Subject: Winch for the front of our quad bikes

We build quad bikes for farm and forestry work. Riders get stuck in mud, or need to drag a log clear, usually alone. We want an electric winch with rope and hook that we can fit at the factory, 20,000 a year.

It has to pull 8 kN with most of the rope out, and reach an anchor 12 m away. Unloaded, with most of the rope out, it should wind in at 2.5 m/min or more. The rope is seldom straight ahead, so allow for 15° off line in any direction at full pull. A full pull lasts up to 45 seconds, with five minutes' rest after it. When the rider lets go of the switch, the load must stay where it is without power.

The rider must be able to draw the rope out by hand, changing over with a gloved hand in half a turn at most. The hook must close by itself over a 10 mm shackle bow. People will hold the switch too long and haul the hook hard against the winch. Nothing may bend when they do.

The winch stands on our flat steel bracket, up to 5 mm thick, with four holes for M8 at 124 mm across the bike and 76 mm fore and aft, reached from below. The bracket ends 50 mm ahead of the front holes. Hook aside, the winch may be 370 mm long across the bike, 190 mm fore and aft, and 130 mm high above the bracket. Ahead of the bracket, it may hang 25 mm below the bracket's top face. It may weigh 10 kg.

The bike supplies 12 V. Switch, reversing solenoid and breaker are ours, and our two leads end in eyes for M6. Expect mud, rain, hosing down, road salt and frost to −20 °C.

**Design reasoning**

The email asks for 8 kN. I size for 8.9 kN, which leaves a tenth in hand. Four load cases follow: that pull with the rope at one end of the drum; the same pull 15° off line, which puts 2 × 8.9 × sin 7.5° = 2.3 kN on a level guide roller, and 2 × 8.9 × sin 8.9° = 2.8 kN on an upright one if the rope comes from the drum's near end; the hook hauled home with the switch still held; and the load left hanging with the power off.

**Fitting the drive into 370 mm**

The drum comes first, because its radius sets every torque behind it. With 4 mm wire rope on a 38 mm barrel, the rope runs at 21 mm radius and the drum needs 8.9 × 21 = 187 N m. A 60 mm barrel would be kinder to the rope, but needs 8.9 × 32 = 285 N m. Between flanges 70.8 mm apart, about 17 turns fit in a layer. Four layers hold 17 × 4 × 2π × 26.6 mm = 11.4 m, which is too short. Five hold about 15 m, so I order 14.9 m. The flanges are 102 mm across and stand 13 mm above the full coil.

A 74 mm motor above this drum would make 176 mm, against 130 allowed. Behind the drum it would take the depth to about 245 mm, against 190. So the motor goes in line with the drum.

I choose a bought permanent-magnet motor, 750 W and 3,900 rpm unloaded. At the rope, even unloaded speed and full pull together would take only 8.9 kN × 3.1 m/min = 460 W. Three planetary stages of 12, 21 and 54 teeth give 5.5³ = 166:1. Two stages of 12.9:1 would need about 143 ring teeth, a pitch circle of 179 mm at module 1.25.

The first stage sits at the motor's end and the other two beyond the drum, joined by a 6 mm hexagon shaft through the barrel. That shaft is also the clutch. Sliding 7 mm, it leaves the second sun, and the drum runs free with two stages behind it. If a rider walks off at 0.5 m/s with the last layer, that sun turns at about 7,000 rpm. A clutch ahead of all three stages would have the gears at 38,000. The shaft carries 187 / 30.25 = 6.2 N m, about 150 MPa in shear at its clip groove, so it is hardened 42CrMo4.

A 12-tooth output spline round that shaft would see 770 MPa in shear at its tooth roots. With 16 teeth it sees 212 MPa.

The last two stages share one ring gear, which passes 187 − 6 = 181 N m to an aluminium housing. I don't trust a press fit with that, so four 6 mm dowels lie half in the ring and half in its seat, with 1.05 kN on each.

**Holding the load, letting the rope go**

A brake on the drum would have to hold 187 N m. On the motor shaft it holds 187 / 166 = 1.1 N m, so it goes there. A coil of 1.6 mm wire presses outward in a fixed 34 mm sleeve, its ends between the claws of a driver and a follower. The motor draws an end forward and the coil slips. The load pushes an end back and the coil swells and locks. At a friction of 0.1, its 6.4 turns raise the grip more than fifty times from end to end.

The clutch knob turns 120°. Two ramps push a cross pin, the pin pushes the shaft, and a notch holds it there. A spring brings the shaft back once the hexagon's corners line up.

**From the rope to the bracket**

With the rope at one flange, one drum bearing carries about 7.65 kN. On a 36 mm journal over the 10.5 mm that the support backs, that is 20 MPa, so the bushes are greased phosphor bronze. The pull acts 40 mm above the bracket. Tipping the winch over its 76 mm hole spacing, a straight pull puts about 4.0 kN on one rear screw, so the M8 screws enter steel nuts held in slots of the housings' feet. Two 8 mm tie bars join the housings at the top and a ribbed 3 mm base plate joins them below.

In front, the rope passes between two level rollers 18 mm apart, then two upright ones 60 mm apart. A rubber stopper above the hook ends in a 32 mm washer, which can't pass the level pair. Hauled home on a full drum, the rope pulls 187 / 0.036 = 5.2 kN at rated torque. Two struts behind the fairlead pass this to the housings. The washer bridges the rollers and bends at about 2.6 kN × 8.6 mm / 55 mm³ = 410 MPa. Plain S355 would yield, so the washers are hardened 42CrMo4.

**Making 20,000 a year**

Housings and drum supports are die-cast in A380 and then bored, which asks for draft, walls near 4 mm and stock in the seats. Base, braces and fairlead frame are stamped from S355. Base and frame are bent, and the braces are welded to the base. The barrel is turned and its stamped flanges are welded on from the rope's side, clear of the journals. Suns, planets and splines are hobbed in 16MnCr5 and case-hardened. Rings are turned and broached, carriers stamped. The brake's claws suit metal injection moulding, and roller bushes and knob are moulded in glass-filled nylon. The hook is forged. Motor, rope, thimble, seals and fasteners are bought.

The motor housing takes sleeve, motor, brake, first ring and first stage, then nuts and a drum support. The gear housing, stood on end, takes O-ring, thrust washer, dowels and ring; then, laid level, two stages, nuts and its support. Shaft and drum go between, and the tie bars draw the ends together. Knob, base, fairlead frame and rollers follow. Last, the rope's bare end goes in through the rollers and is anchored and wound on.

**Against the email**

The overload clutch, stronger rope, red rope mark, stronger upright axles and stronger barrel called for below aren't in the model that follows yet, and all hold up its release.

- Pull of 8 kN: reduction and power suffice, and the main sections are sized for 8.9 kN. By estimate, with 2.3 mm of wall behind the lower dowel grooves, the aluminium at one groove would pass its yield locally and might set slightly, once. So the gear housing has 4.3 mm there, which cuts the wall's bending stress to (2.3 / 4.3)² = 0.29 of that. The upper grooves have only 3 mm, on either side of a rib. Whether every groove stays below yield must still be worked out before release. To be tested.
- Speed: met, 3,900 / 166 × π × 42 mm = 3.1 m/min. Even the drag of a full pull would leave about 2.6.
- Reach of 12 m: met with the 4 mm rope, at about 14 m with five turns left on the drum, but open for the stronger rope called for below. The set screw alone can't hold the pull, and a rider can draw those turns off too. So the rope must be painted red where they begin, which isn't in the model yet, and the manual must tell the rider to stop there. With five turns on, at a friction of 0.1, the screw is left with 8.9 / 23 = 0.4 kN, to be tested.
- Rope 15° off line: to be tested. With the rope at one end of a level roller, the axle tube alone reaches just over 400 MPa. The M8 bolt inside it has play and may help too late, so a tube of S355 could bend at 355. The level axles are therefore hardened 42CrMo4, which yields at about 900. By the same sum, an upright axle tube reaches about 330 MPa. That is too near the 355 of its S355, so it must change to 42CrMo4 as well.
- 45-second pulls, and holding without power: to be tested.
- Changeover: met, a third of a turn. Drag in free spool is to be tested.
- Hook: a 10 mm bow passes the latch by estimate, since the bowl lies 36 mm from the latch's pivot and the tip swings at 24, which leaves 12 mm. A 12.7 mm one doesn't.
- Hauled home: missed. With the stopper central, struts and axle tubes stay below yield at 5.2 kN by hand calculation: 2.6 kN / (8 × 4 mm²) = 81 MPa and 1.3 kN × 10.5 mm / 49 mm³ = 280 MPa. A stalled motor can pull harder, by estimate six times (4 × 750 W / 408 rad/s = 7.4 N m against 1.1), so an overload clutch ahead of the brake must slip above full pull, before anything yields. Its setting and heat are to be worked out. That, the stopper off to one side, the fairlead frame and the washers' local stress are to be tested.
- Size: met as modelled, at 329 mm long, 171 mm fore and aft and 115 mm high, with the roller bolts 12 mm below the bracket's top face and 23 mm ahead of its edge. The base screws' heads add 4.4 mm under the bracket. Whether the overload clutch and a drum for the stronger rope fit in the 41 mm of length left is still to be checked.
- Mass: 8.6 kg as modelled, but open until the stronger rope and the overload clutch are shown to add less than the 1.4 kg left.
- Bracket and leads: met, 124 × 76 mm for M8, and M6 studs. With a 5 mm bracket, the screws keep 20 − 5 − 3 − 5 = 7 mm for the 6.5 mm nuts.
- Weather: plating, paint, lip seals on the drum and an O-ring at the knob. To be tested.

A safe rope is missed too: the 4 mm one has little margin over 8.9 kN, and no overload clutch guards it. If it parts, it can lash the rider, so it must give way to one that breaks at twice the clutch's highest pull, with reach and drum torque worked out anew.

One trade-off remains mine: the planets run on overhung pins, since a second cheek would lengthen the housings. The barrel's strength stays open. Five layers all wound at full torque would take its bore past yield locally, so it needs a thicker wall or a stronger steel, to be worked out with the new rope's drum.

design.py (build123d, millimetres) builds the pieces and their assembly, and ends with product, the parts list, where each made piece names the folder of its shop programs. Its other words: bodies: what moves as one, the first standing still; joins: how the copies of a body hold; joints: a tree, each at 0 in the pose drawn; stops: copies that meet at the end of a range; couples: gears, screws, belts and cables; followers: pushed along until they touch; springs: their two ends; cables: drawn only; order: each copy with the way it comes from, and how far; show: about six seconds of the product at work; stands: false if it is held, hung or bolted down; mounted: what a wall, door or bench holds; planet: wheels on a carrier; part_of: the larger machine; carries: the load of its use; yearly: how many are made in a year; spec: the ratings, loads, sizes and flows of such a product. Part 1 of 2:

FILE: design.py
"""12 V ATV winch, 907 kg: three planetary stages, wrap-spring brake, free-spool clutch, roller fairlead, stopper and hook."""
import math
from functools import cache

from build123d import *


# Frame. Housing pieces have z along the drum's axis, outward from the housing's inner face, and y up.
AXIS_Z = 232.2  # the drum's axis above the foot of the hook
INNER = 42  # the housings' inner faces from the middle
BODY_R, FOOT, LEG_IN = 48, 58, 28
SHOULDER, CROWN = (45, 46), 54  # corner and top of the arched lug
MOTOR_LUG, MOTOR_BODY, NECK_R, NECK_END, NECK_BLEND = 34, 46, 39.5, 61, 2
GEAR_LUG, GEAR_BODY = 26, 27
WALL, RIM, DRAFT = 4, 2, 1
SEAT_D, SEAT_DEPTH, SEAT_WALL = 86, 22, 3  # bore for the ring gear and the support's spigot
DOWEL_D, DOWEL_L, DOWEL_END = 6, 12, 20.2  # four dowels, half in the main ring and half in its seat, take the drum's torque
DOWEL_HOLE = DOWEL_D + 0.1  # the grooves take them with play
SUPPORT_T, SPIGOT_H, COLLAR_H = 5, 3, 5.5
TIE_AT, TIE_D, TIE_EDGE = (38.5, 41), 8, 0.3
TOMMY_D, TOMMY_AT = 3, 4  # cross hole by which a tie bar is screwed in
TIE_STUD, TIE_TAP, TIE_DRILL, TIE_RELIEF = 16, 16, 19, (3.8, 2)  # M5 at both ends
SCREW_AT = (22, -44)  # lower screws of the supports
KNEE_AT, KNEE_L, KNEE_SLOPE = (16.5, -47), 25, 36  # their bosses slope from the belly into the legs, and carry the rope's pull past the nuts' slots
SCREW_TAP, SCREW_DRILL, MOTOR_TAP, POST_TAP = 13, 15, 21, 15  # depths of tapped holes
MOUNT_X, MOUNT_Y = 124, 76  # ATV winch pattern 124 x 76, M8
MOUNT_AT, GEAR_FOOT = MOUNT_X / 2 - INNER, 30  # the holes in a housing, and the length of the gear housing's feet
NUT_FLOOR, NUT_SIDE, NUT_H, NUT_PLAY = FOOT - 5, 13, 6.5, 0.3  # square nuts DIN 557 M8
NUT_SLOT, TIP_ROOM = (14.5, 7.4), (9.8, 16)  # mouth of the T-slot for a nut and its bolt's tip
SHEET, BEND_R = 3, 3
BASE_HALF, RIB_Y, RIB_TOP, RIB_H = 50, 17, 7, 5.5
BASE_X = (-INNER - GEAR_FOOT, INNER + MOTOR_BODY)
TONGUE, FLARE_Y = 54, 62  # the tongue's edge on the motor's side at its root, from the middle, and where it is as wide as the fairlead
LIP_H, EAR_H, EAR_X = 18, 31, (31, 41)  # the lip is low under the rope and rises to an ear at each side
GUSSET_T, GUSSET_L, GUSSET_H, GUSSET_X = 4, 39, (19, 10), 36  # they brace the lip against pulls off line
STRUT_X, STRUT_H, STRUT_NOSE, STRUT_SPINE = 48, 62, 8, 12  # they pass the stopper's push from the fairlead to the housings
M5_HOLE, M8_HOLE = 5.5, 9  # clearance holes to ISO 273

# Drum and rope
BARREL_D, BARREL_BORE, FLANGE_D, FLANGE_T, FLANGE_OUT = 38, 16, 102, 5, 40.4
FLANGE_IN = FLANGE_OUT - FLANGE_T
LAND_D, LAND_T = 46, 4.7  # a flange's thrust land is faced to this thickness, so that the drum keeps its end float with any strip
JOURNAL_D, JOURNAL_EDGE, DRUM_END = 36, 0.5, INNER + SUPPORT_T + COLLAR_H
FLANGE_BORE, WELD_LEG = JOURNAL_D + 0.1, 4  # a fillet weld on the rope's side, clear of journal and seal
HUB_ROOM, SPLINE_RELIEF, SPLINE_MOUTH = (20, 17), (22, 4.15), (23.5, 1.5)  # diameter and length of the recesses in the barrel's bore
BUSH_D, BUSH_FLANGE_D, BUSH_FLANGE, BUSH_EDGE, BUSH_LEAD = 40, 44, 1.7, 0.3, 0.6  # BUSH_LEAD: the chamfer at the mouth of its seat
BUSH_GRIP, BUSH_PLAY = 0.06, 0.12  # on the diameter; pressing in and the journal's zinc take up about half of the play
V_RING_D, V_RING_H, V_RING_FITTED = 50, 5, 7  # V-ring VA 50: seat, section and fitted width
V_RING_AT = V_RING_FITTED - INNER + FLANGE_OUT  # the floor of its groove
ROPE_D, ROPE_R, ROPE_TURNS = 4, 36, 17  # ROPE_R: the middle of the outer layer
ANCHOR_AT, ANCHOR_D, ANCHOR_DEPTH, ANCHOR_R = -25, 4.5, 8.5, 14.3  # blind hole for the rope
ANCHOR_SPOT, SPOT_D, ANCHOR_TAP = 8.5, 6, 9  # spot face and thread for its set screw

# Gears: each stage is 1 + 54 / 12 = 5.5 to 1, together 166 to 1
MODULE, PRESSURE, BACKLASH, GAP = 1.25, 25, 0.08, 0.2
SUN, PLANET, RING, SPLINE = 12, 21, 54, 16
STAGE, ORBIT = 1 + RING / SUN, MODULE * (SUN + PLANET) / 2
PLANET_ANGLES = (0, 120, 240)
NARROW, WIDE, THIN, THICK = 5, 12, 3, 6  # planets and carrier plates
CARRIER_D, PIN_D, PIN_PLAY, THIN_STUB, THICK_STUB, GRIP = 63, 12, 0.06, 6, 11, 0.04
CARRIER_AT = SUPPORT_T + COLLAR_H + 0.5
PLANET1_AT, PLANET3_AT = CARRIER_AT + THIN + GAP, CARRIER_AT + THICK + GAP
CARRIER2_AT = PLANET3_AT + WIDE + GAP
PLANET2_AT = CARRIER2_AT + THIN + GAP
COVER_AT, WASHER_AT, WASHER_T = PLANET1_AT + NARROW + GAP, PLANET2_AT + NARROW + GAP, 1
RING1_W, RING2_W, RING2_SEAT, RING2_D, RING_EDGE = 7, 29, 12.5, 77, 0.5
RING2_FIT = SEAT_D + GRIP  # a light fit, which spares the housing's wall behind the dowels
RING2_PILOT_D, RING2_PILOT_L = SEAT_D - 0.1, 6.5  # the front of the main ring's seat slips into the housing and reaches the dowels before the fit grips
RING2_PILOT_END = RING2_W - RING2_SEAT + RING2_PILOT_L
COVER_D, COVER_HOLE, THRUST_HOLE = SEAT_D - 0.4, 7.6, 5.5
HUB_L, SPLINE_L, SUN3_L = 18, 23, WIDE + GAP + THIN
STUB_TIP, TOOTH_LEAD, SPLINE_COLLAR = 0.6, 0.8, 1.8  # in a splined hole the teeth are turned down to this addendum; the full teeth beside it are the shoulder
HUB_AT = INNER + CARRIER_AT + THICK - SPLINE_L  # where the spline ends in the drum
HEX, HEX_HOLE, THROUGH, SPLINE_BORE = 6, 6.1, 7.3, 8.5  # the drive shaft across flats, and the holes that it drives or passes
CUP_R, CUP_END = 42.5, 42

# Clutch
STROKE, KNOB_TURN, DETENT = 7, 120, 0.5
TAIL_D, TAIL_HOLE, SEAL_D, SEAL_DEPTH = 5, 5.2, 7.5, 2
SHAFT_ROUND, SHAFT_EDGE, LEAD_IN = 7.4, 1, 0.9  # the circle round the hexagon, and the chamfers from it
POST_D, POST_END, CLUTCH_PIN_D, CLUTCH_PIN_AT = 16, CUP_END + 22.5, 4, CUP_END + 10.5
KNOB_R, KNOB_WALL, KNOB_H = 18, 2.5, 21.5
SHAFT_END = CARRIER_AT - 6  # the shaft's end beyond the motor housing's inner face
SHAFT_L = 2 * INNER + SHAFT_END + CLUTCH_PIN_AT - CLUTCH_PIN_D / 2
TAIL_L = CLUTCH_PIN_AT - CLUTCH_PIN_D / 2 - PLANET2_AT - NARROW + 2 * GAP
SPRING_D, SPRING_WIRE, SPRING_FITTED, SPRING_FREE = 10, 1, 30, 40
CLIP_T, GROOVE_W, GROOVE_D = 0.7, 0.8, 5.95  # for an E-clip DIN 6799 6; the groove takes only the hexagon's corners
CLIP_AT = SHAFT_END - (CARRIER_AT + THIN - HUB_L) + SPRING_FITTED  # from the shaft's end

# Brake
SLEEVE_D, SLEEVE_BORE, SLEEVE_L, SLEEVE_EDGE, WAIST_AT = 38, 34, 22, 0.4, 42  # WAIST_AT: where the two cores of its bore meet
BRAKE_WIRE, BRAKE_TURNS, BRAKE_PITCH, TANG_BEND, TANG_L = 1.6, 6.5, 1.9, 3.2, 4.5
DISC_R, DISC_T, CLAW_R, CLAW_H, CLAW_GAP = 16.5, 3, (8.5, 12.5), 14.5, 2
SLEEVE_AT = COVER_AT + WASHER_T
FOLLOWER_AT = SLEEVE_AT + GAP + DISC_T
DRIVER_AT = FOLLOWER_AT + CLAW_H + GAP
DRIVER_HUB, SUN_STUB = 10, NARROW - 0.8  # the follower's hexagon ends inside the first sun, clear of the shaft's hub
CLAW_PLAY = math.degrees((CLAW_GAP - BRAKE_WIRE / 2) / CLAW_R[1])  # a claw's lost motion up to a spring end, each way

# Motor. The vehicle carries its switch, reversing solenoid, thermal breaker and leads
MOTOR_AT, MOTOR_R, CAN_L, BAND_L, MOTOR_L, CAP_R = 58, 37, 85, 8, 101, 34.5
MOTOR_BOLT, MOTOR_BOLT_L, STUD_Y, STUD_L = 31, 120, 16, 17
MOTOR_SHAFT, MOTOR_FLAT, PILOT_D = 10, 4, 6

# Fairlead. Its frame has z forward and y up.
FAIR_Y, FAIR_DROP, FAIR_W, FAIR_H = 70, 25, 140, 70
UPRIGHT_X, UPRIGHT_Z, EAR_R, NOTCH = 38, 41, 9, (27, 18)
LEVEL_Y, LEVEL_Z, TAB_X, TAB_H, TAB_L, TAB_CORNER = 17, 18, 44, 50, 29, 6
FAIR_BOLT, AXLE_HOLE = (61, -19), 8.5
ROLLER_D, ROLLER_BORE, UPRIGHT_L, LEVEL_L = 16, 11, 53, 71
CAP_T, CAP_L, CAP_BORE = 5, 10, 10.25
CAP_SEAT = (13, CAP_L + 1)  # counterbore for a roller's bush
AXLE_D, AXLE_BORE = 10, 8.4  # the rollers turn on cold-drawn tubes, which the bolts clamp between the cheeks at 6 N m
UPRIGHT_SPAN, LEVEL_SPAN = FAIR_H - 2 * SHEET, 2 * (TAB_X - SHEET)

# Stopper and hook: z up from the clevis pin
HANG_X, HANG_Y, HOOK_DROP, HOOK_TURN, HOOK_SWING = -28, -119, 167, 56, 97
CLEVIS_HOLE = 8.2  # for a clevis pin ISO 2341, 8 mm
CLEVIS_D, CLEVIS_R, CLEVIS_W, CLEVIS_GAP, CLEVIS_FOOT, FORGE_DRAFT = 8, 8, 20, 8.5, 12, 6
# Across the hook, from neck to point: inner edge, outer edge, thickness
HOOK_ROWS = [((-8.5, -11.5), (9, -11.5), 11), ((-4.5, -18), (11.5, -17), 11.5), ((2, -25), (16.5, -22.5), 13), ((8.5, -31.5), (22, -30), 15),
             ((10.5, -38.5), (25, -39), 15.5), ((8, -46), (20.5, -53), 15), ((4, -49.5), (11, -62.5), 14.5), ((-1, -50), (-2, -65), 13.5),
             ((-7, -47.5), (-13.5, -59), 11.5), ((-11, -41.5), (-19.5, -48.5), 9), ((-16.5, -35.5), (-21.5, -40.5), 6.5), ((-21, -32), (-24, -35.5), 4.5),
             ((-24, -30.5), (-25.5, -32.5), 2.5)]
PANELS = [(((18, -43), (13, -53), (4, -58.5)), 6.4), (((4.5, -18), (6.5, -21), (9, -23.5)), 5)]  # sunk into the back and the shank: middle line and floor
PIVOT, LUG_R, LUG_T, RIVET_HOLE = (-11, -16.5), 3.4, 3, 3.1
LATCH_T, LATCH_IN, LATCH_WEB, LATCH_L, LATCH_EYE = 0.8, 13.3, 3.8, 23.5, 3.2
LATCH_REST, LATCH_OPEN = 9, 53.3
TORSION_WIRE, TORSION_R, TORSION_PITCH, TORSION_WRAP, TORSION_LEGS, TORSION_TURN = 0.8, 3.3, 0.82, 1588, (7.5, 8), 40.5  # each coil of the double latch spring
TORSION_AT = (LUG_T + TORSION_WIRE) / 2 + 0.3
STOP_WASHER_D, STOP_WASHER_T, STOPPER_H = 32, 4, 43
STOP_SLOT, STOP_BORE = (19, 11.5), 16  # room for the rope's eye in lower washer and stopper
THIMBLE_D, THIMBLE_T, THIMBLE_LEG, EYE_TOP = 10, 1, 14, 24  # inside width, wall and legs of the thimble, and where the eye's legs meet
FERRULE_AT, FERRULE_L, FERRULE_D = 47, 23, 11
STOP_HOLE = FERRULE_D + 0.5  # the upper washer passes only the ferrule

UP = (Align.CENTER, Align.CENTER, Align.MIN)
DOWN = (Align.CENTER, Align.CENTER, Align.MAX)


def polar(r, angle):
    return r * math.cos(math.radians(angle)), r * math.sin(math.radians(angle))


def pair(x, y):
    return (x, y), (-x, y)


DOWELS = [polar(SEAT_D / 2, 45 + 90 * k) for k in range(4)]


def turned(*points):
    """A solid of revolution about z through (radius, z) corners."""
    with BuildPart() as solid:
        with BuildSketch(Plane.XZ):
            Polygon(*points, align=None)
        revolve(axis=Axis.Z)
    return solid.part


def tube(outside, bore, length, edge=0):
    with BuildPart() as solid:
        Cylinder(outside / 2, length, align=UP)
        Hole(bore / 2)
        if edge:
            chamfer(solid.edges().filter_by(GeomType.CIRCLE), edge)
    return solid.part


def folded(thickness, radius, *points):
    """The section of a bent sheet, along its middle line."""
    with BuildSketch() as section:
        with BuildLine():
            FilletPolyline(*points, radius=radius + thickness / 2)
        trace(line_width=thickness)
    return section.sketch


@cache
def teeth(count, addendum=MODULE, dedendum=1.25 * MODULE, backlash=BACKLASH):
    """An involute outline with a tooth on +x."""
    pitch = MODULE * count / 2
    base, tip, root = pitch * math.cos(math.radians(PRESSURE)), pitch + addendum, pitch - dedendum
    involute = lambda r: math.sqrt(max(r * r / base ** 2 - 1, 0)) - math.acos(min(base / r, 1))
    half = lambda r: math.degrees((math.pi * MODULE / 2 - backlash) / (2 * pitch) + involute(pitch) - involute(r))
    radii = [root + (tip - root) * k / 5 for k in range(6)]
    edges = []
    for k in range(count):
        at, step = 360 * k / count, 360 / count
        rise, fall = ([Vector(polar(r, at + side * half(r))) for r in radii[::-side]] for side in (-1, 1))
        edges += [Edge.make_spline(rise), Edge.make_three_point_arc(rise[-1], polar(tip, at), fall[0]), Edge.make_spline(fall),
                  Edge.make_three_point_arc(fall[-1], polar(root, at + step / 2), polar(root, at + step - half(root)))]
    return Face(Wire(edges))


def ring_teeth():
    return teeth(RING, 1.25 * MODULE, MODULE, -BACKLASH)


def spline_hole(count):
    return teeth(count, STUB_TIP + 0.1, 0.8 * MODULE, -BACKLASH / 2)


# Housings

def lug_outline(inset=0, foot=0):
    """The arched top. With a foot, its sides run on down: the room for the drum support inside the housing's rim."""
    x, y, side = SHOULDER[0] - inset, SHOULDER[1] - 0.7 * inset, BODY_R - 0.3 - inset
    flank = [(x, y), (side, 0)] + [(side, -foot)] * bool(foot)
    with BuildSketch() as outline:
        with BuildLine():
            Polyline(*flank, *[(-x, y) for x, y in flank[::-1]])
            ThreePointArc((-x, y), (0, CROWN - inset), (x, y))
        make_face()
        fillet(outline.vertices().group_by(Axis.Y)[-1], max(5 - inset, 1))
        if foot:
            fillet(outline.vertices().filter_by_position(Axis.Y, -1, 1), 40)
    return outline.sketch


def body_outline():
    sole, crotch = -FOOT - 1, -math.sqrt(BODY_R ** 2 - LEG_IN ** 2)  # the soles are milled flat
    with BuildSketch() as outline:
        with BuildLine():
            ThreePointArc((BODY_R, 0), (0, BODY_R), (-BODY_R, 0))
            for side in (1, -1):
                Polyline([(side * x, y) for x, y in ((BODY_R, 0), (BODY_R, sole), (LEG_IN, sole), (LEG_IN, crotch))])
            ThreePointArc((-LEG_IN, crotch), (0, -BODY_R), (LEG_IN, crotch))
        make_face()
        fillet(outline.vertices().group_by(Axis.Y)[1], 2)
    return outline.sketch


def drafted(outline, start, end, edge=0, angle=DRAFT):
    """An outline drawn from start to end along z with draft, its far edge rounded."""
    with BuildPart() as solid:
        with BuildSketch(Plane.XY.offset(start)):
            add(outline)
        extrude(amount=end - start, dir=(0, 0, 1))
        draft(solid.faces().sort_by(Axis.Z)[1:-1], Plane.XY.offset(start), angle)
        if edge:
            fillet(solid.faces().sort_by(Axis.Z)[-1].edges(), edge)
    return solid.part


def housing_shell(lug, body, room):
    """What both housings share: round body on two legs, arched lug, and cored rooms."""
    with BuildSketch() as corners:
        add(lug_outline(WALL))
        Rectangle(2 * BODY_R, 52, mode=Mode.SUBTRACT)
        Circle(SEAT_D / 2 + SEAT_WALL, mode=Mode.SUBTRACT)
        with Locations(*DOWELS):
            Circle(DOWEL_D / 2 + SEAT_WALL, mode=Mode.SUBTRACT)
        Rectangle(WALL, 2 * CROWN, mode=Mode.SUBTRACT)
        for x, y in pair(*TIE_AT):
            with Locations(Location((x, y), math.degrees(math.atan2(y, x)))):
                Circle(5.2, mode=Mode.SUBTRACT)
                Rectangle(50, WALL, mode=Mode.SUBTRACT)
        fillet(corners.vertices(), 1.2)
    with BuildSketch() as pocket:
        with Locations((MOUNT_Y / 2, 0)):
            side, ledge = TIP_ROOM[0] / 2, NUT_SLOT[1] + 2.5 - NUT_FLOOR
            Polygon((-side, -FOOT), (side, -FOOT), (side, ledge), (7.4, ledge), (7.4, -26), (3.2, -26), (-3.3, -38), (-7.8, -38), (-7.8, ledge), (-side, ledge), align=None)  # its slope leaves 4.3 mm of wall behind the lower dowels
        fillet(pocket.vertices(), 1.2)
    with BuildSketch() as slot:  # its walls, roof and end keep the nut over its hole, and a finger of the drum support shuts it
        with Locations((MOUNT_Y / 2, -NUT_FLOOR)):
            for width, height in (NUT_SLOT, TIP_ROOM):
                Rectangle(width, 2 * height)
        fillet(slot.vertices(), 0.8)
    with BuildSketch() as boss:
        toe, top = Vector(KNEE_AT) + polar(KNEE_L, -KNEE_SLOPE), -LEG_IN
        Polygon((0, KNEE_AT[1]), KNEE_AT, toe, (toe.X, top), (0, top), align=None)
        fillet(boss.vertices(), 4)
    with BuildSketch() as heel:
        with Locations((MOUNT_Y / 2, -FOOT - 0.4)):
            RectangleRounded(NUT_SLOT[0] + 4, TIP_ROOM[1] + 9, 2, align=(Align.CENTER, Align.MIN))
    with BuildPart() as nut_pockets:
        add(drafted(pocket.sketch, SUPPORT_T, body - WALL, angle=1.5))
        add(drafted(slot.sketch, SUPPORT_T, MOUNT_AT + NUT_SIDE / 2 + NUT_PLAY, angle=1.5))
        split(bisect_by=Plane((0, -NUT_FLOOR, MOUNT_AT + NUT_SIDE / 2), z_dir=(0, *polar(1, -0.7))))
        mirror(about=Plane.YZ)
    with BuildPart() as shell:
        add(drafted(boss.sketch, 0, 24, 2))
        if body < GEAR_FOOT:
            add(drafted(heel.sketch, body - 2, GEAR_FOOT, 1.5))
        mirror(about=Plane.YZ)
        add(drafted(body_outline(), 0, body, 1.5))
        add(drafted(lug_outline(), 0, lug, 1.5))
        add(drafted(lug_outline(RIM, FOOT + 5), 0, SUPPORT_T, angle=3), mode=Mode.SUBTRACT)
        add(nut_pockets.part, mode=Mode.SUBTRACT)
        add(room, mode=Mode.SUBTRACT)
        for face in corners.faces():
            add(drafted(face, SUPPORT_T, lug - WALL - 0.5, angle=1.5), mode=Mode.SUBTRACT)
        for at, depth in ((SCREW_AT, 14), (TIE_AT, lug / 2 + 2)):
            with Locations(*[(x, y, SUPPORT_T) for x, y in pair(*at)]):
                Cone(2.05, 1.6, depth, align=UP, mode=Mode.SUBTRACT)
    return shell.part


@cache
def motor_housing_casting():
    seat, sleeve, back = SEAT_D / 2 - 0.2, SLEEVE_D / 2 - 0.2, MOTOR_AT - WALL
    room = turned((0, 0), (seat + 0.1, 0), (seat - 0.3, SLEEVE_AT), (seat - 0.6, SLEEVE_AT), (seat - 1, MOTOR_BODY - WALL - 2), (seat - 3, MOTOR_BODY - WALL),
                  (NECK_R - WALL, MOTOR_BODY - WALL), (NECK_R - WALL - 0.4, back - 1.5), (NECK_R - WALL - 1.9, back), (sleeve + 5.5, back), (sleeve + 4.2, back - 1.5),
                  (sleeve + 3.2, SLEEVE_AT), (0, SLEEVE_AT))
    with BuildPart() as housing:
        add(housing_shell(MOTOR_LUG, MOTOR_BODY, room))
        with BuildPart(mode=Mode.PRIVATE) as neck:
            with BuildSketch(Plane.XZ) as section:
                Polygon((0, MOTOR_BODY - 1), (NECK_R + 4, MOTOR_BODY - 1), (NECK_R + 4, MOTOR_BODY), (NECK_R + 0.3, MOTOR_BODY), (NECK_R, NECK_END), (0, NECK_END), align=None)
                root, lip = section.vertices().filter_by_position(Axis.X, NECK_R - 1, NECK_R + 1).sort_by(Axis.Y)
                fillet(root, NECK_BLEND)
                fillet(lip, 1)
            revolve(axis=Axis.Z)
            add(room, mode=Mode.SUBTRACT)
        add(neck.part)
        with Locations(*[(0, y, MOTOR_BODY - WALL - 3) for y in (MOTOR_BOLT + 1, -MOTOR_BOLT - 1)]):  # bosses for the motor's bolts
            Cone(5.2, 5.8, MOTOR_AT - MOTOR_BODY + WALL + 2, align=UP)
        add(turned((0, SLEEVE_AT), (sleeve, SLEEVE_AT), (sleeve - 0.45, WAIST_AT), (sleeve, MOTOR_AT), (MOTOR_R + 0.2, MOTOR_AT),
                   (MOTOR_R + 0.4, NECK_END), (0, NECK_END)), mode=Mode.SUBTRACT)
        with Locations((0, MOTOR_BOLT, MOTOR_AT), (0, -MOTOR_BOLT, MOTOR_AT)):
            Cone(1.6, 2, 12, align=DOWN, mode=Mode.SUBTRACT)
            with Locations((0, 0, MOTOR_BODY - WALL - 3 - MOTOR_AT)):
                Cone(2, 1.7, 5.5, align=UP, mode=Mode.SUBTRACT)
    return housing.part

@cache
def gear_housing_casting():
    seat, cup, floor = SEAT_D / 2 - 0.2, RING2_D / 2 + 0.3, WASHER_AT + WASHER_T
    with BuildPart() as housing:
        add(housing_shell(GEAR_LUG, GEAR_BODY, turned((0, 0), (seat + 0.1, 0), (seat - 0.4, SEAT_DEPTH), (0, SEAT_DEPTH))))
        with BuildSketch(mode=Mode.PRIVATE) as cover:  # cup over the second stage
            Circle(CUP_R)
        add(drafted(cover.sketch, GEAR_BODY, CUP_END, 5, 2))
        add(turned((0, SEAT_DEPTH), (cup + 0.4, SEAT_DEPTH), (cup, floor), (0, floor)), mode=Mode.SUBTRACT)
        with Locations((0, 0, CUP_END)):  # post for the knob, with a slot for the clutch pin
            Cone(POST_D / 2 + 0.2, POST_D / 2 - 0.2, POST_END - CUP_END, align=UP)
        add(clutch_slot(), mode=Mode.SUBTRACT)
        with Locations((0, 0, POST_END)):
            Cone(1.9, 2.2, 7, align=DOWN, mode=Mode.SUBTRACT)
    return housing.part


def clutch_slot():
    with BuildPart() as slot:
        with BuildSketch(Plane.XZ.offset(POST_D)):
            with Locations((0, CLUTCH_PIN_AT - STROKE / 2 - DETENT / 2)):
                SlotCenterToCenter(STROKE + 2 * DETENT, CLUTCH_PIN_D + 0.8, rotation=90)
        extrude(amount=-2 * POST_D, taper=0.6)
    return slot.part

def drilled(d, depth):
    """A blind hole along +z with the drill's point."""
    return turned((0, 0), (d / 2, 0), (d / 2, depth), (0, depth + 0.3 * d))


def tapped(d, pitch, thread, depth):
    core = (d - pitch) / 2
    return turned((0, 0), (d / 2, 0), (d / 2, thread), (core, thread), (core, depth), (0, depth + 0.6 * core))


def machined_housing(casting, seat_depth, screws):
    with BuildPart() as housing:
        add(casting)
        split(bisect_by=Plane.XZ.offset(FOOT), keep=Keep.BOTTOM)
        Cylinder(SEAT_D / 2, seat_depth, align=UP, mode=Mode.SUBTRACT)
        with Locations(*[(*at, SUPPORT_T) for at in screws]):
            add(tapped(5, 0.8, SCREW_TAP, SCREW_DRILL), mode=Mode.SUBTRACT)
        with Locations(*[Location((x, y, MOUNT_AT), (90, 0, 0)) for x, y in pair(MOUNT_Y / 2, -FOOT)]):
            Hole(M8_HOLE / 2, FOOT - NUT_FLOOR + 1)
    return housing.part


def make_motor_housing():
    with BuildPart() as housing:
        add(machined_housing(motor_housing_casting(), SLEEVE_AT, pair(*SCREW_AT) + pair(*TIE_AT)))
        Hole(SLEEVE_D / 2)
        with Locations(*[Location((0, y, MOTOR_AT), (180, 0, 0)) for y in (MOTOR_BOLT, -MOTOR_BOLT)]):
            add(tapped(5, 0.8, MOTOR_TAP, MOTOR_TAP + 1.5), mode=Mode.SUBTRACT)
    return housing.part


def make_gear_housing():
    with BuildPart() as housing:
        add(machined_housing(gear_housing_casting(), SEAT_DEPTH, pair(*SCREW_AT)))
        with Locations(*DOWELS):
            Cylinder(DOWEL_HOLE / 2, DOWEL_END, align=UP, mode=Mode.SUBTRACT)
        with Locations(*pair(*TIE_AT)):
            Hole(M5_HOLE / 2)
        with Locations((0, 0, WASHER_AT + WASHER_T)):
            Cylinder(SEAL_D / 2, SEAL_DEPTH, align=UP, mode=Mode.SUBTRACT)
            add(drilled(TAIL_HOLE, CLUTCH_PIN_AT - WASHER_AT - 2), mode=Mode.SUBTRACT)
        with Locations(Location((0, 0, POST_END), (180, 0, 0))):
            add(tapped(6, 1, POST_TAP, POST_TAP + 2), mode=Mode.SUBTRACT)
    return housing.part


@cache
def support_casting():
    with BuildSketch() as outline:
        add(lug_outline(RIM + 0.3, FOOT - 1))
        with Locations((0, 1 - FOOT)):
            Rectangle(2 * LEG_IN + 2, 2 * RIB_H, mode=Mode.SUBTRACT)
        fillet(outline.vertices().filter_by_position(Axis.Y, -FOOT, -BODY_R), 1.5)
    with BuildSketch() as finger:
        RectangleRounded(NUT_SIDE - 3, NUT_H - 2, 1.5)
    spigot, bore, top, back = SEAT_D / 2 - 0.1, BUSH_D / 2 - 0.2, SUPPORT_T + COLLAR_H, SUPPORT_T + SPIGOT_H
    hub, groove = V_RING_D / 2, V_RING_D / 2 + V_RING_H + 1.5
    with BuildPart() as support:
        add(drafted(outline.sketch, 0, SUPPORT_T, angle=3))
        add(turned((spigot - 3.3, SUPPORT_T), (spigot, SUPPORT_T), (spigot - 0.1, back), (spigot - 3, back)))
        add(turned((0, SUPPORT_T), (groove + 3, SUPPORT_T), (groove + 2.7, back), (hub, back), (hub - 0.3, top), (0, top)))
        add(turned((hub - 0.2, 0), (groove + 0.3, 0), (groove, V_RING_AT), (hub + 0.1, V_RING_AT)), mode=Mode.SUBTRACT)
        with Locations(*pair(MOUNT_Y / 2, NUT_H / 2 - NUT_FLOOR)):
            add(drafted(finger.sketch, SUPPORT_T, MOUNT_AT - NUT_SIDE / 2 - NUT_PLAY, angle=3))
        Cone(bore, bore - 0.3, top, align=UP, mode=Mode.SUBTRACT)
        Cone(BUSH_D / 2 + BUSH_LEAD, BUSH_D / 2 - BUSH_LEAD, 2 * BUSH_LEAD, align=UP, mode=Mode.SUBTRACT)
        with Locations(*pair(*TIE_AT)):
            Cone(2.9, 2.7, SUPPORT_T, align=UP, mode=Mode.SUBTRACT)
        with Locations(*pair(*SCREW_AT)):
            add(turned((0, 0), (5.6, 0), (2.8, 2.8), (2.7, SUPPORT_T), (0, SUPPORT_T)), mode=Mode.SUBTRACT)
    return support.part


def make_drum_support():
    with BuildPart() as support:
        add(support_casting())
        Hole(BUSH_D / 2)
    return support.part


def make_drum_bush():
    """Pressed into the support up to its flange, which takes the drum's end thrust."""
    bore, seat, top = (JOURNAL_D + BUSH_PLAY) / 2, (BUSH_D + BUSH_GRIP) / 2, SUPPORT_T + COLLAR_H
    with BuildPart() as bush:
        add(turned((bore, -BUSH_FLANGE), (BUSH_FLANGE_D / 2, -BUSH_FLANGE), (BUSH_FLANGE_D / 2, 0), (seat, 0), (seat, top), (bore, top)))
        ends = bush.edges().filter_by(GeomType.CIRCLE).group_by(Axis.Z)
        chamfer([ends[0].sort_by(SortBy.RADIUS)[0], ends[-1].sort_by(SortBy.RADIUS)[-1]], BUSH_EDGE)
    return bush.part


def make_tie_bar():
    length, neck = 2 * INNER, TIE_RELIEF[0] / 2
    with BuildPart() as bar:
        add(turned((0, 0), (TIE_D / 2 - TIE_EDGE, 0), (TIE_D / 2, TIE_EDGE), (TIE_D / 2, length), (neck, length), (neck, length + TIE_RELIEF[1]), (2.5, length + TIE_RELIEF[1]),
                   (2.5, length + TIE_STUD - 2.5 + neck), (neck, length + TIE_STUD), (0, length + TIE_STUD)))
        add(tapped(5, 0.8, TIE_TAP, TIE_DRILL), mode=Mode.SUBTRACT)
        with Locations(Location((0, 0, length - TOMMY_AT), (90, 0, 0))):
            Hole(TOMMY_D / 2)
    return bar.part


def base_line():
    """The middle line of the base's section, from the lip to the back edge."""
    rib = [(-RIB_TOP / 2 - RIB_H, 0), (-RIB_TOP / 2, RIB_H), (RIB_TOP / 2, RIB_H), (RIB_TOP / 2 + RIB_H, 0)]
    line = [(SHEET / 2 - FAIR_Y, EAR_H - SHEET / 2), (SHEET / 2 - FAIR_Y, 0), *[(y + at, z) for at in (-RIB_Y, RIB_Y) for y, z in rib], (BASE_HALF, 0)]
    return [(y, z + SHEET / 2) for y, z in line]


def lip_top():
    """The lip's upper edge from left to right, seen from the front."""
    half = [(EAR_X[0], LIP_H), (EAR_X[1], EAR_H), (FAIR_W / 2, EAR_H)]
    return [(-x, z) for x, z in half[::-1]] + half


def base_plan(front, extra=0):
    """The base from above. front: the corners of its front edge; extra: what a rib adds to the flat."""
    (left, right), edge, flare = BASE_X, BASE_HALF + extra, FLARE_Y + extra
    with BuildSketch() as plan:
        Polygon((right, edge), (left, edge), (left, -edge), (-FAIR_W / 2, -flare), *front, (FAIR_W / 2, -flare), (TONGUE, -edge), (right, -edge), align=None)
        fillet(plan.vertices(), 2)
    return plan.sketch


MOUNTS = [(x, y) for x in (-MOUNT_X / 2, MOUNT_X / 2) for y in (-MOUNT_Y / 2, MOUNT_Y / 2)]
LIP_BOLT_Z = FOOT + SHEET - FAIR_DROP + FAIR_BOLT[1]


def make_base_plate():
    with BuildPart() as base:
        with BuildSketch(Plane.YZ):
            add(folded(SHEET, BEND_R, *base_line()))
        extrude(amount=BASE_X[1], both=True)
        with BuildPart(mode=Mode.INTERSECT):
            with BuildSketch(Plane.XZ.offset(FAIR_Y - SHEET)) as front:
                Polygon(*pair(FAIR_W / 2, 0)[::-1], *lip_top()[::-1], align=None)
                fillet(front.vertices().filter_by_position(Axis.Y, 1, FAIR_H), 2)
            extrude(amount=SHEET)
            extrude(base_plan(pair(-FAIR_W / 2, -FAIR_Y - SHEET)), LIP_H / 2)
        with Locations(*MOUNTS):
            Hole(M8_HOLE / 2)
        with Locations(*[Location((x, -FAIR_Y, z), (90, 0, 0)) for x, z in pair(FAIR_BOLT[0], LIP_BOLT_Z)]):
            Hole(M8_HOLE / 2, SHEET)
    return base.part


def brace_outline(*corners):
    """x runs back from the lip and y up from the base; the corner between them clears the bend."""
    with BuildSketch() as outline:
        Polygon((0, BEND_R + 1), (BEND_R + 1, 0), *corners, align=None)
        fillet(outline.vertices(), 2)
    return outline.sketch


def gusset_outline():
    return brace_outline((GUSSET_L, 0), (GUSSET_L, GUSSET_H[1]), (GUSSET_L / 2, GUSSET_H[0]), (0, GUSSET_H[0]))


def strut_outline():
    """Its back bears on a housing and its nose on the fairlead's top rail; the heel is cut away for the weld."""
    back, ear, chin = FAIR_Y - SHEET - BODY_R, EAR_H - SHEET, STRUT_H - STRUT_NOSE
    throat = back - STRUT_SPINE
    return brace_outline((back - 5, 0), (back, 7), (back, STRUT_H), (-SHEET, STRUT_H), (-SHEET, chin), (throat, chin - 4), (throat, ear + 4), (0, ear))


def make_gusset():
    with BuildPart() as gusset:
        extrude(gusset_outline(), GUSSET_T)
    return gusset.part


def make_strut():
    with BuildPart() as strut:
        extrude(strut_outline(), GUSSET_T)
    return strut.part


# Drum: z toward the gear housing

def make_drum_barrel():
    journal = JOURNAL_D / 2
    end = [(BARREL_D / 2, FLANGE_IN), (journal, FLANGE_IN), (journal, DRUM_END - JOURNAL_EDGE), (journal - JOURNAL_EDGE, DRUM_END), (BARREL_BORE / 2, DRUM_END)]
    with BuildPart() as barrel:
        add(turned(*end, *[(r, -z) for r, z in end[::-1]]))
        for at, (diameter, length) in ((HUB_ROOM[1] - DRUM_END, HUB_ROOM), (HUB_AT, SPLINE_RELIEF), (DRUM_END, SPLINE_MOUTH)):
            with Locations((0, 0, at)):
                Cylinder(diameter / 2, length, align=DOWN, mode=Mode.SUBTRACT)
        extrude(Pos(Z=HUB_AT) * spline_hole(SPLINE), DRUM_END - HUB_AT, mode=Mode.SUBTRACT)
        with Locations(Location((0, BARREL_D / 2, ANCHOR_AT), (90, 0, 0))):
            add(drilled(ANCHOR_D, ANCHOR_DEPTH), mode=Mode.SUBTRACT)
        with Locations(Location((ANCHOR_SPOT, ANCHOR_R, ANCHOR_AT), (0, -90, 0))):
            Cylinder(SPOT_D / 2, BARREL_D, align=DOWN, mode=Mode.SUBTRACT)
            add(tapped(5, 0.8, ANCHOR_TAP, ANCHOR_TAP + 1.5), mode=Mode.SUBTRACT)
    return barrel.part


def make_drum_flange():
    with BuildPart() as flange:
        add(tube(FLANGE_D, FLANGE_BORE, FLANGE_T))
        with Locations((0, 0, LAND_T)):
            Cylinder(LAND_D / 2, FLANGE_T, align=UP, mode=Mode.SUBTRACT)
    return flange.part


def make_rope_coil():
    """14.9 m of rope in five layers, and its end in the drum's hole."""
    pitch = 2 * FLANGE_IN / ROPE_TURNS
    with BuildPart() as coil:
        with BuildSketch(Plane.XZ):
            Polygon(*[(r, side * z) for side in (1, -1) for r, z in ((BARREL_D / 2, FLANGE_IN - WELD_LEG), (BARREL_D / 2 + WELD_LEG, FLANGE_IN - 0.5), (ROPE_R + 1, FLANGE_IN - 0.5))[::side]], align=None)
            with Locations((ROPE_R, 0)), GridLocations(0, pitch, 1, ROPE_TURNS):
                Circle(ROPE_D / 2)
        revolve(axis=Axis.Z)
        with Locations(Location((0, BARREL_D / 2 + 1, ANCHOR_AT), (90, 0, 0))):
            Cylinder(ROPE_D / 2, ANCHOR_DEPTH + 0.5, align=UP)
    return coil.part


# Gears

def gear(count, width, bore=None):
    """A spur gear with a round bore, or else the drive shaft's hexagon."""
    with BuildPart() as wheel:
        with BuildSketch():
            add(teeth(count))
            if bore:
                Circle(bore / 2, mode=Mode.SUBTRACT)
            else:
                RegularPolygon(HEX_HOLE / 2, 6, major_radius=False, mode=Mode.SUBTRACT)
        extrude(amount=width)
    return wheel.part


def make_sun():
    return gear(SUN, NARROW)


def hub_outline(count, width, start, end):
    """(radius, z) corners of a hub's tips: full from start to end, turned down beside that, with a lead-in at the top."""
    stub, tip = MODULE * count / 2 + STUB_TIP, MODULE * (count + 2) / 2
    return [(stub, 0), (stub, start)] * bool(start) + [(tip, start), (tip, end), (stub, end), (stub, width - TOOTH_LEAD), (stub - TOOTH_LEAD, width)]


def splined_hub(count, width, full, bore=None):
    with BuildPart() as wheel:
        add(gear(count, width, bore))
        rim = hub_outline(count, width, *full)
        add(turned((0, 0), *[(r + (z in full and r > MODULE * count / 2 + STUB_TIP), z) for r, z in rim], (0, width)), mode=Mode.INTERSECT)
    return wheel.part


def make_third_sun():
    return splined_hub(SUN, SUN3_L, (0, SUN3_L - THIN), THROUGH)


def make_shaft_hub():
    return splined_hub(SUN, HUB_L, (0, HUB_L - THIN))


def make_narrow_planet():
    return gear(PLANET, NARROW, PIN_D)


def make_wide_planet():
    return gear(PLANET, WIDE, PIN_D)


def make_output_spline():
    """Its collar lies between the output carrier and the floor of the drum's mouth."""
    return splined_hub(SPLINE, SPLINE_L, (THICK, THICK + SPLINE_COLLAR), SPLINE_BORE)


def make_first_ring():
    with BuildPart() as ring:
        Cylinder(SEAT_D / 2 + GRIP, RING1_W, align=UP)
        chamfer(ring.edges().filter_by(GeomType.CIRCLE), RING_EDGE)
        extrude(ring_teeth(), RING1_W, mode=Mode.SUBTRACT)
    return ring.part


def make_main_ring():
    seat, pilot, rest, step = RING2_FIT / 2, RING2_PILOT_D / 2, RING2_D / 2, RING2_W - RING2_SEAT
    with BuildPart() as ring:
        add(turned((0, 0), (rest - RING_EDGE, 0), (rest, RING_EDGE), (rest, step), (pilot - RING_EDGE, step), (pilot, step + RING_EDGE),
                   (pilot, RING2_PILOT_END), (seat, RING2_PILOT_END + RING_EDGE), (seat, RING2_W), (0, RING2_W)))
        extrude(ring_teeth(), RING2_W, mode=Mode.SUBTRACT)
        with Locations(*DOWELS):
            Hole(DOWEL_HOLE / 2)
    return ring.part


def carrier(thickness, stub, spline):
    with BuildPart() as plate:
        with BuildSketch():
            Circle(CARRIER_D / 2)
            add(spline_hole(spline), mode=Mode.SUBTRACT)
            with PolarLocations(ORBIT, len(PLANET_ANGLES)):
                Circle(stub / 2, mode=Mode.SUBTRACT)
        extrude(amount=thickness)
    return plate.part


def make_carrier():
    return carrier(THIN, THIN_STUB, SUN)


def make_output_carrier():
    return carrier(THICK, THICK_STUB, SPLINE)


def pin_profile(plate, stub, width, stock=0):
    seat, journal, top = (stub + GRIP) / 2 + stock, (PIN_D - PIN_PLAY) / 2 + stock, plate + GAP + width
    return [(0, 0), (seat - 0.3, 0), (seat, 0.3), (seat, plate), (journal, plate), (journal, top - 0.5), (journal - 0.5, top), (0, top)]


def make_short_pin():
    return turned(*pin_profile(THIN, THIN_STUB, NARROW))


def make_long_pin():
    return turned(*pin_profile(THICK, THICK_STUB, WIDE))


def make_thrust_washer():
    return tube(RING2_D, THRUST_HOLE, WASHER_T)


def make_brake_cover():
    return tube(COVER_D, COVER_HOLE, WASHER_T)


def make_drive_shaft():
    with BuildPart() as shaft:
        with BuildSketch():
            RegularPolygon(HEX / 2, 6, major_radius=False)
        extrude(amount=SHAFT_L)
        r, step = SHAFT_ROUND / 2, SHAFT_L - TAIL_L
        add(turned((0, 0), (r - SHAFT_EDGE, 0), (r, SHAFT_EDGE), (r, CLIP_AT), (GROOVE_D / 2, CLIP_AT), (GROOVE_D / 2, CLIP_AT + GROOVE_W), (r, CLIP_AT + GROOVE_W),
                   (r, step - LEAD_IN), (r - LEAD_IN, step), (TAIL_D / 2, step), (TAIL_D / 2, SHAFT_L - SHAFT_EDGE), (TAIL_D / 2 - SHAFT_EDGE, SHAFT_L), (0, SHAFT_L)),
            mode=Mode.INTERSECT)
    return shaft.part


def make_return_spring():
    return tube(SPRING_D, SPRING_D - 2 * SPRING_WIRE, SPRING_FITTED)


# Brake

def make_brake_sleeve():
    return tube(SLEEVE_D + 2 * GRIP, SLEEVE_BORE, SLEEVE_L, SLEEVE_EDGE)


def brake_claw():
    """A disc under z = 0 with half a crown on it; a spring end lies at each side of the crown."""
    with BuildSketch() as crown:
        Circle(CLAW_R[1])
        Circle(CLAW_R[0], mode=Mode.SUBTRACT)
        split(bisect_by=Plane.XZ.offset(-CLAW_GAP), keep=Keep.BOTTOM)
        fillet(crown.vertices(), 0.5)
    with BuildPart() as claw:
        Cylinder(DISC_R, DISC_T, align=DOWN)
        add(drafted(crown.sketch, 0, CLAW_H, angle=0.7))
    return claw.part


def make_brake_driver():
    with BuildSketch() as hole:
        Circle(MOTOR_SHAFT / 2 + 0.15)
        split(bisect_by=Plane.YZ.offset(MOTOR_FLAT + 0.15), keep=Keep.BOTTOM)
    with BuildPart() as driver:
        add(brake_claw())
        Cone(7.8, 8, DRIVER_HUB, align=DOWN)
        add(drafted(hole.sketch, -DRIVER_HUB, 0, angle=0.4), mode=Mode.SUBTRACT)
    return driver.part


def make_brake_follower():
    with BuildPart() as follower:
        add(brake_claw())
        add(turned((PILOT_D / 2 + 0.1, 0), (5.7, 0), (5.5, CLAW_H - 1), (PILOT_D / 2 + 0.22, CLAW_H - 1)))
        with BuildSketch(Plane.XY.offset(-DISC_T)):
            RegularPolygon(HEX / 2, 6, major_radius=False)
        extrude(amount=PLANET1_AT + NARROW - SUN_STUB - FOLLOWER_AT + DISC_T, taper=0.4)
    return follower.part


def wire(path, d):
    with BuildPart() as solid:
        for edge in path:
            with BuildSketch(Plane(edge @ 0, z_dir=edge % 0)):
                Circle(d / 2)
            sweep(path=edge, is_frenet=True)
    return solid.part


BRAKE_R = (SLEEVE_BORE - BRAKE_WIRE) / 2

TANG_LEAD = math.degrees(math.asin(TANG_BEND / (BRAKE_R - TANG_BEND)))  # the angle of coil that each tang's bend takes


def brake_path():
    """The coil, then the bend and the tang at each end."""
    with BuildLine():
        coil = Helix(BRAKE_PITCH, BRAKE_PITCH * (BRAKE_TURNS - TANG_LEAD / 180), BRAKE_R).edge().rotate(Axis.Z, TANG_LEAD)
    edges = [coil]
    for at, way in ((0, -1), (1, 1)):
        bend = JernArc(coil @ at, (coil % at) * way, TANG_BEND, way * (90 + TANG_LEAD)).edge()
        edges += [bend, Edge.make_line(bend @ 1, bend @ 1 + (bend % 1) * TANG_L)]
    return edges


def make_brake_spring():
    return wire(brake_path(), BRAKE_WIRE)

# Clutch knob: z from its top toward the housing

def make_knob():
    bore, cam = POST_D / 2 - 0.05, POST_D / 2 + KNOB_WALL
    low, rise, ramp = POST_END - GAP - CLUTCH_PIN_AT - CLUTCH_PIN_D / 2, STROKE + DETENT, (10, KNOB_TURN - 20)
    with BuildSketch() as grip:
        Circle(KNOB_R)
        with PolarLocations(KNOB_R - 0.6, 10):
            Circle(2)
        fillet(grip.vertices(), 1.5)
    with BuildSketch() as sector:
        Polygon((0, 0), *[polar(2 * cam, a) for a in (ramp[0], 90, 165)], align=None)
        Circle(cam + 1, mode=Mode.INTERSECT)
        Circle(bore - 1, mode=Mode.SUBTRACT)
    with BuildPart() as ramps:
        with Locations((0, 0, low)):
            add(Solid.extrude_linear_with_rotation(sector.face(), (0, 0, 0), (0, 0, rise), ramp[1] - ramp[0]))
        with BuildSketch():
            Polygon((0, 0), *[polar(2 * cam, a) for a in (ramp[0] - 1, 90, 160)], align=None)
        extrude(amount=KNOB_H, mode=Mode.INTERSECT)
        with BuildSketch():  # the wall that stops the pin at both ends of the turn
            Rectangle(4 * cam, 2 * cam, align=(Align.CENTER, Align.MIN))
            Rectangle(4 * cam, CLUTCH_PIN_D - 0.2, mode=Mode.SUBTRACT)
            split(bisect_by=Plane((0, 0, 0), z_dir=(*polar(1, KNOB_TURN + 90), 0)).offset(CLUTCH_PIN_D / 2 - 0.18))
        extrude(amount=KNOB_H - 1, taper=0.6)
        add(ramps.part.rotate(Axis.Z, 180))
        Cylinder(cam + 1, low, align=UP)
        add(turned((bore, 0), (cam + 0.4, 0), (cam, KNOB_H), (bore + 0.4, KNOB_H)), mode=Mode.INTERSECT)
        with Locations(Location((0, 0, low + STROKE + CLUTCH_PIN_D / 2), (0, 0, KNOB_TURN))):
            Cylinder(CLUTCH_PIN_D / 2, 4 * cam, rotation=(0, 90, 0), mode=Mode.SUBTRACT)
    with BuildPart() as knob:
        add(drafted(grip.sketch, -KNOB_H, 0, 1).rotate(Axis.X, 180))
        add(turned((0, 0), (bore + 1, 0), (bore + 1, KNOB_WALL), (KNOB_R - KNOB_WALL - 1, KNOB_WALL), (KNOB_R - KNOB_WALL - 0.3, KNOB_WALL + 0.7),
                   (KNOB_R - KNOB_WALL, KNOB_H), (0, KNOB_H)), mode=Mode.SUBTRACT)
        add(ramps.part)
    return knob.part


# Fairlead

def ear_corners():
    """Where the flanks of a flange's ear touch its round end."""
    corners = []
    for (x, z), side in (((FAIR_W / 2, 9), 1), (NOTCH, -1)):
        dx, dz = x - UPRIGHT_X, z - UPRIGHT_Z
        a, b = polar(EAR_R, math.degrees(math.atan2(dz, dx) + side * math.acos(EAR_R / math.hypot(dx, dz))))
        corners.append((UPRIGHT_X + a, UPRIGHT_Z + b))
    return corners


def flange_plan():
    outer, inner = ear_corners()
    with BuildSketch() as plan:
        with BuildLine():
            Polyline((0, 0), (FAIR_W / 2, 0), (FAIR_W / 2, 9), outer)
            ThreePointArc(outer, (UPRIGHT_X, UPRIGHT_Z + EAR_R), inner)
            Polyline(inner, NOTCH, (0, NOTCH[1]), (0, 0))
        make_face()
        fillet([v for v in plan.vertices() if (round(v.X), round(v.Y)) in (NOTCH, (FAIR_W / 2, 9))], 5)
        with Locations((UPRIGHT_X, UPRIGHT_Z)):
            Circle(AXLE_HOLE / 2, mode=Mode.SUBTRACT)
        mirror(about=Plane.YZ)
    return plan.sketch


TAB_ROOT = TAB_X + BEND_R  # where the bend of a side tab begins


def make_fairlead_frame():
    mid, top, reach = SHEET / 2, (FAIR_H - SHEET) / 2, UPRIGHT_Z + EAR_R + 1
    with BuildPart() as tab:
        with BuildSketch(Plane.XZ):
            add(folded(SHEET, BEND_R, (TAB_ROOT + 2 * SHEET, mid), (TAB_X - mid, mid), (TAB_X - mid, TAB_L)))
        extrude(amount=TAB_H / 2, both=True)
        fillet(tab.edges().filter_by(Axis.X).group_by(Axis.Z)[-1], TAB_CORNER)
        with Locations(*[Location((TAB_X, y, LEVEL_Z), (0, 90, 0)) for y in (LEVEL_Y, -LEVEL_Y)]):
            Hole(AXLE_HOLE / 2)
        mirror(about=Plane.YZ)
    with BuildPart() as frame:
        with BuildSketch(Plane.YZ):
            add(folded(SHEET, BEND_R, (-top, reach), (-top, mid), (top, mid), (top, reach)))
        extrude(amount=FAIR_W / 2, both=True)
        with BuildSketch(Plane.XZ):
            add(flange_plan())
        extrude(amount=FAIR_H, both=True, mode=Mode.INTERSECT)
        with BuildSketch():  # the window from which the tabs are lanced
            Rectangle(2 * TAB_ROOT, TAB_H)
            with Locations(*pair(*FAIR_BOLT)):
                Circle(M8_HOLE / 2)
        extrude(amount=SHEET, mode=Mode.SUBTRACT)
        add(tab.part)
    return frame.part


def roller(length):
    with BuildPart() as roll:
        add(tube(ROLLER_D, ROLLER_BORE, length))
        with Locations((0, 0, 0), (0, 0, length - CAP_SEAT[1])):
            Cylinder(CAP_SEAT[0] / 2, CAP_SEAT[1], align=UP, mode=Mode.SUBTRACT)
    return roll.part


def make_upright_roller():
    return roller(UPRIGHT_L)


def make_level_roller():
    return roller(LEVEL_L)


def make_upright_axle():
    return tube(AXLE_D, AXLE_BORE, UPRIGHT_SPAN)


def make_level_axle():
    return tube(AXLE_D, AXLE_BORE, LEVEL_SPAN)


def make_roller_bush():
    """The flange lies under z = 0; the plug slips into the roller, and the frame's cheek keeps it there."""
    bore, plug, rim = CAP_BORE / 2, CAP_SEAT[0] / 2 - 0.1, ROLLER_D / 2
    return turned((bore, -CAP_T), (6.5, -CAP_T), (6.7, 1 - CAP_T), (rim - 0.5, 1 - CAP_T), (rim - 0.1, 1.4 - CAP_T), (rim, 0), (plug, 0), (plug - 0.1, CAP_L), (bore + 0.14, CAP_L))


# Stopper and hook

def make_stopper():
    with BuildPart() as stopper:
        with BuildSketch(Plane.XZ) as section:
            with BuildLine():
                Polyline((15, 18), (20.5, 11.5), (20.5, 6.5), (14.5, 0), (STOP_BORE / 2, 0), (FERRULE_D / 2 - 0.2, STOPPER_H - 9), (FERRULE_D / 2 - 0.3, STOPPER_H), (14, STOPPER_H))
                ThreePointArc((14, STOPPER_H), (20, 31), (19.5, 23.5))
                Line((19.5, 23.5), (15, 18))
            make_face()
            fillet(section.vertices().filter_by_position(Axis.X, 15, 21), 2)
        revolve(axis=Axis.Z)
    return stopper.part


def make_stopper_washer():
    with BuildPart() as washer:
        with BuildSketch():
            Circle(STOP_WASHER_D / 2)
            SlotOverall(*STOP_SLOT, rotation=90, mode=Mode.SUBTRACT)
        extrude(amount=STOP_WASHER_T)
    return washer.part


def make_upper_stopper_washer():
    """Wound home, it bridges the gap between the level rollers."""
    return tube(STOP_WASHER_D, STOP_HOLE, STOP_WASHER_T)


EYE_R, EYE_AT, EYE_LEG = (THIMBLE_D + ROPE_D) / 2 + THIMBLE_T, (THIMBLE_D - CLEVIS_D) / 2, ROPE_D / 2 + 0.02  # the rope's middle line: bow, its centre, and legs
EYE_SLANT = math.degrees(math.asin(EYE_R / math.hypot(EYE_LEG, EYE_TOP - EYE_AT)) - math.atan2(EYE_LEG, EYE_TOP - EYE_AT))


def round_the_pin(ends):
    """The rope's middle line round the thimble. ends: the corners that follow the bow on one side."""
    y, z = polar(EYE_R, EYE_SLANT)
    with BuildLine(Plane.YZ) as path:
        ThreePointArc((y, z + EYE_AT), (0, EYE_AT - EYE_R), (-y, z + EYE_AT))
        for side in (1, -1):
            corners = [(side * a, b) for a, b in [(y, z + EYE_AT), *ends]]
            FilletPolyline(*corners, radius=EYE_R) if len(ends) > 1 else Line(*corners)
    return path.wire()


def make_rope_eye():
    line = round_the_pin([(EYE_LEG, EYE_TOP), (EYE_LEG, FERRULE_AT + FERRULE_L)])
    with BuildPart() as eye:
        with BuildSketch(Plane(line @ 0, z_dir=line % 0)):
            Circle(ROPE_D / 2)
        sweep(path=line)
    return eye.part


def make_thimble():
    end = Vector(0, EYE_AT) + polar(EYE_R, EYE_SLANT) + polar(THIMBLE_LEG, 90 + EYE_SLANT)
    line = round_the_pin([(end.X, end.Y)])
    with BuildPart() as thimble:
        with BuildSketch(Plane((0, 0, EYE_AT - EYE_R), x_dir=(1, 0, 0), z_dir=(0, -1, 0))):
            Circle(ROPE_D / 2 + THIMBLE_T)
            Circle(ROPE_D / 2, mode=Mode.SUBTRACT)
            split(bisect_by=Plane.XZ, keep=Keep.BOTTOM)
        sweep(path=line)
    return thimble.part


def make_ferrule():
    with BuildPart() as ferrule:
        with BuildSketch():
            Circle(FERRULE_D / 2)
        extrude(amount=FERRULE_L)
        fillet(ferrule.edges().filter_by(Plane.XY), 1)
        with BuildSketch():
            SlotOverall(2 * ROPE_D + 0.04, ROPE_D, rotation=90)
        extrude(amount=FERRULE_L, mode=Mode.SUBTRACT)
    return ferrule.part


def hook_section(inner, outer, thickness):
    """Half of a forged section: drafted flanks from the parting, round corners, a flat face."""
    a, b = Vector(inner[0], 0, inner[1]), Vector(outer[0], 0, outer[1])
    width, high = (b - a).length, thickness / 2
    with BuildSketch(Plane((a + b) / 2, x_dir=b - a, z_dir=(b - a).cross(Vector(0, 1, 0)))) as section:
        Trapezoid(width, high, 90 - 2 * FORGE_DRAFT, align=(Align.CENTER, Align.MIN))
        fillet(section.vertices().group_by(Axis.Y)[-1], min(0.3 * width, 0.7 * high))
    return section.sketch


@cache
def hook_half():
    """What one die forms, from the parting plane y = 0."""
    on_side = Rot(X=-90)
    with BuildSketch() as fork:
        RectangleRounded(CLEVIS_W, 2 * CLEVIS_FOOT + 5, 4)
        with Locations((0, -CLEVIS_FOOT / 2)):
            SlotOverall(3 * CLEVIS_FOOT - 3, CLEVIS_GAP, rotation=90, mode=Mode.SUBTRACT)
    with BuildSketch() as lug:
        SlotCenterPoint((PIVOT[0] + 4, -PIVOT[1] - 1.2), (PIVOT[0], -PIVOT[1]), 2 * LUG_R)
    with BuildPart() as clevis:
        with BuildSketch(Plane.YZ):
            with BuildLine():
                ThreePointArc(polar(CLEVIS_R, -15), (0, CLEVIS_R), polar(CLEVIS_R, 195))
                Polyline(polar(CLEVIS_R, -15), *pair(4.8, -CLEVIS_FOOT - 3), polar(CLEVIS_R, 195))
            make_face()
        extrude(amount=CLEVIS_W, both=True)
        add(on_side * drafted(fork.sketch, 0, CLEVIS_R + 1, angle=FORGE_DRAFT), mode=Mode.INTERSECT)
        fillet([e for e in clevis.edges() if e.center().Y > 1], 1)
    with BuildPart() as hook:
        loft([hook_section(*row) for row in HOOK_ROWS])
        add(clevis.part)
        add(on_side * drafted(lug.sketch, 0, LUG_T / 2, 0.6, FORGE_DRAFT))
        for line, floor in PANELS:
            with BuildSketch(mode=Mode.PRIVATE) as panel:
                SlotArc(Edge.make_three_point_arc(*[(x, -z) for x, z in line]), 3)
            add(on_side * drafted(panel.sketch, floor, floor + 2, angle=-30), mode=Mode.SUBTRACT)
    return hook.part
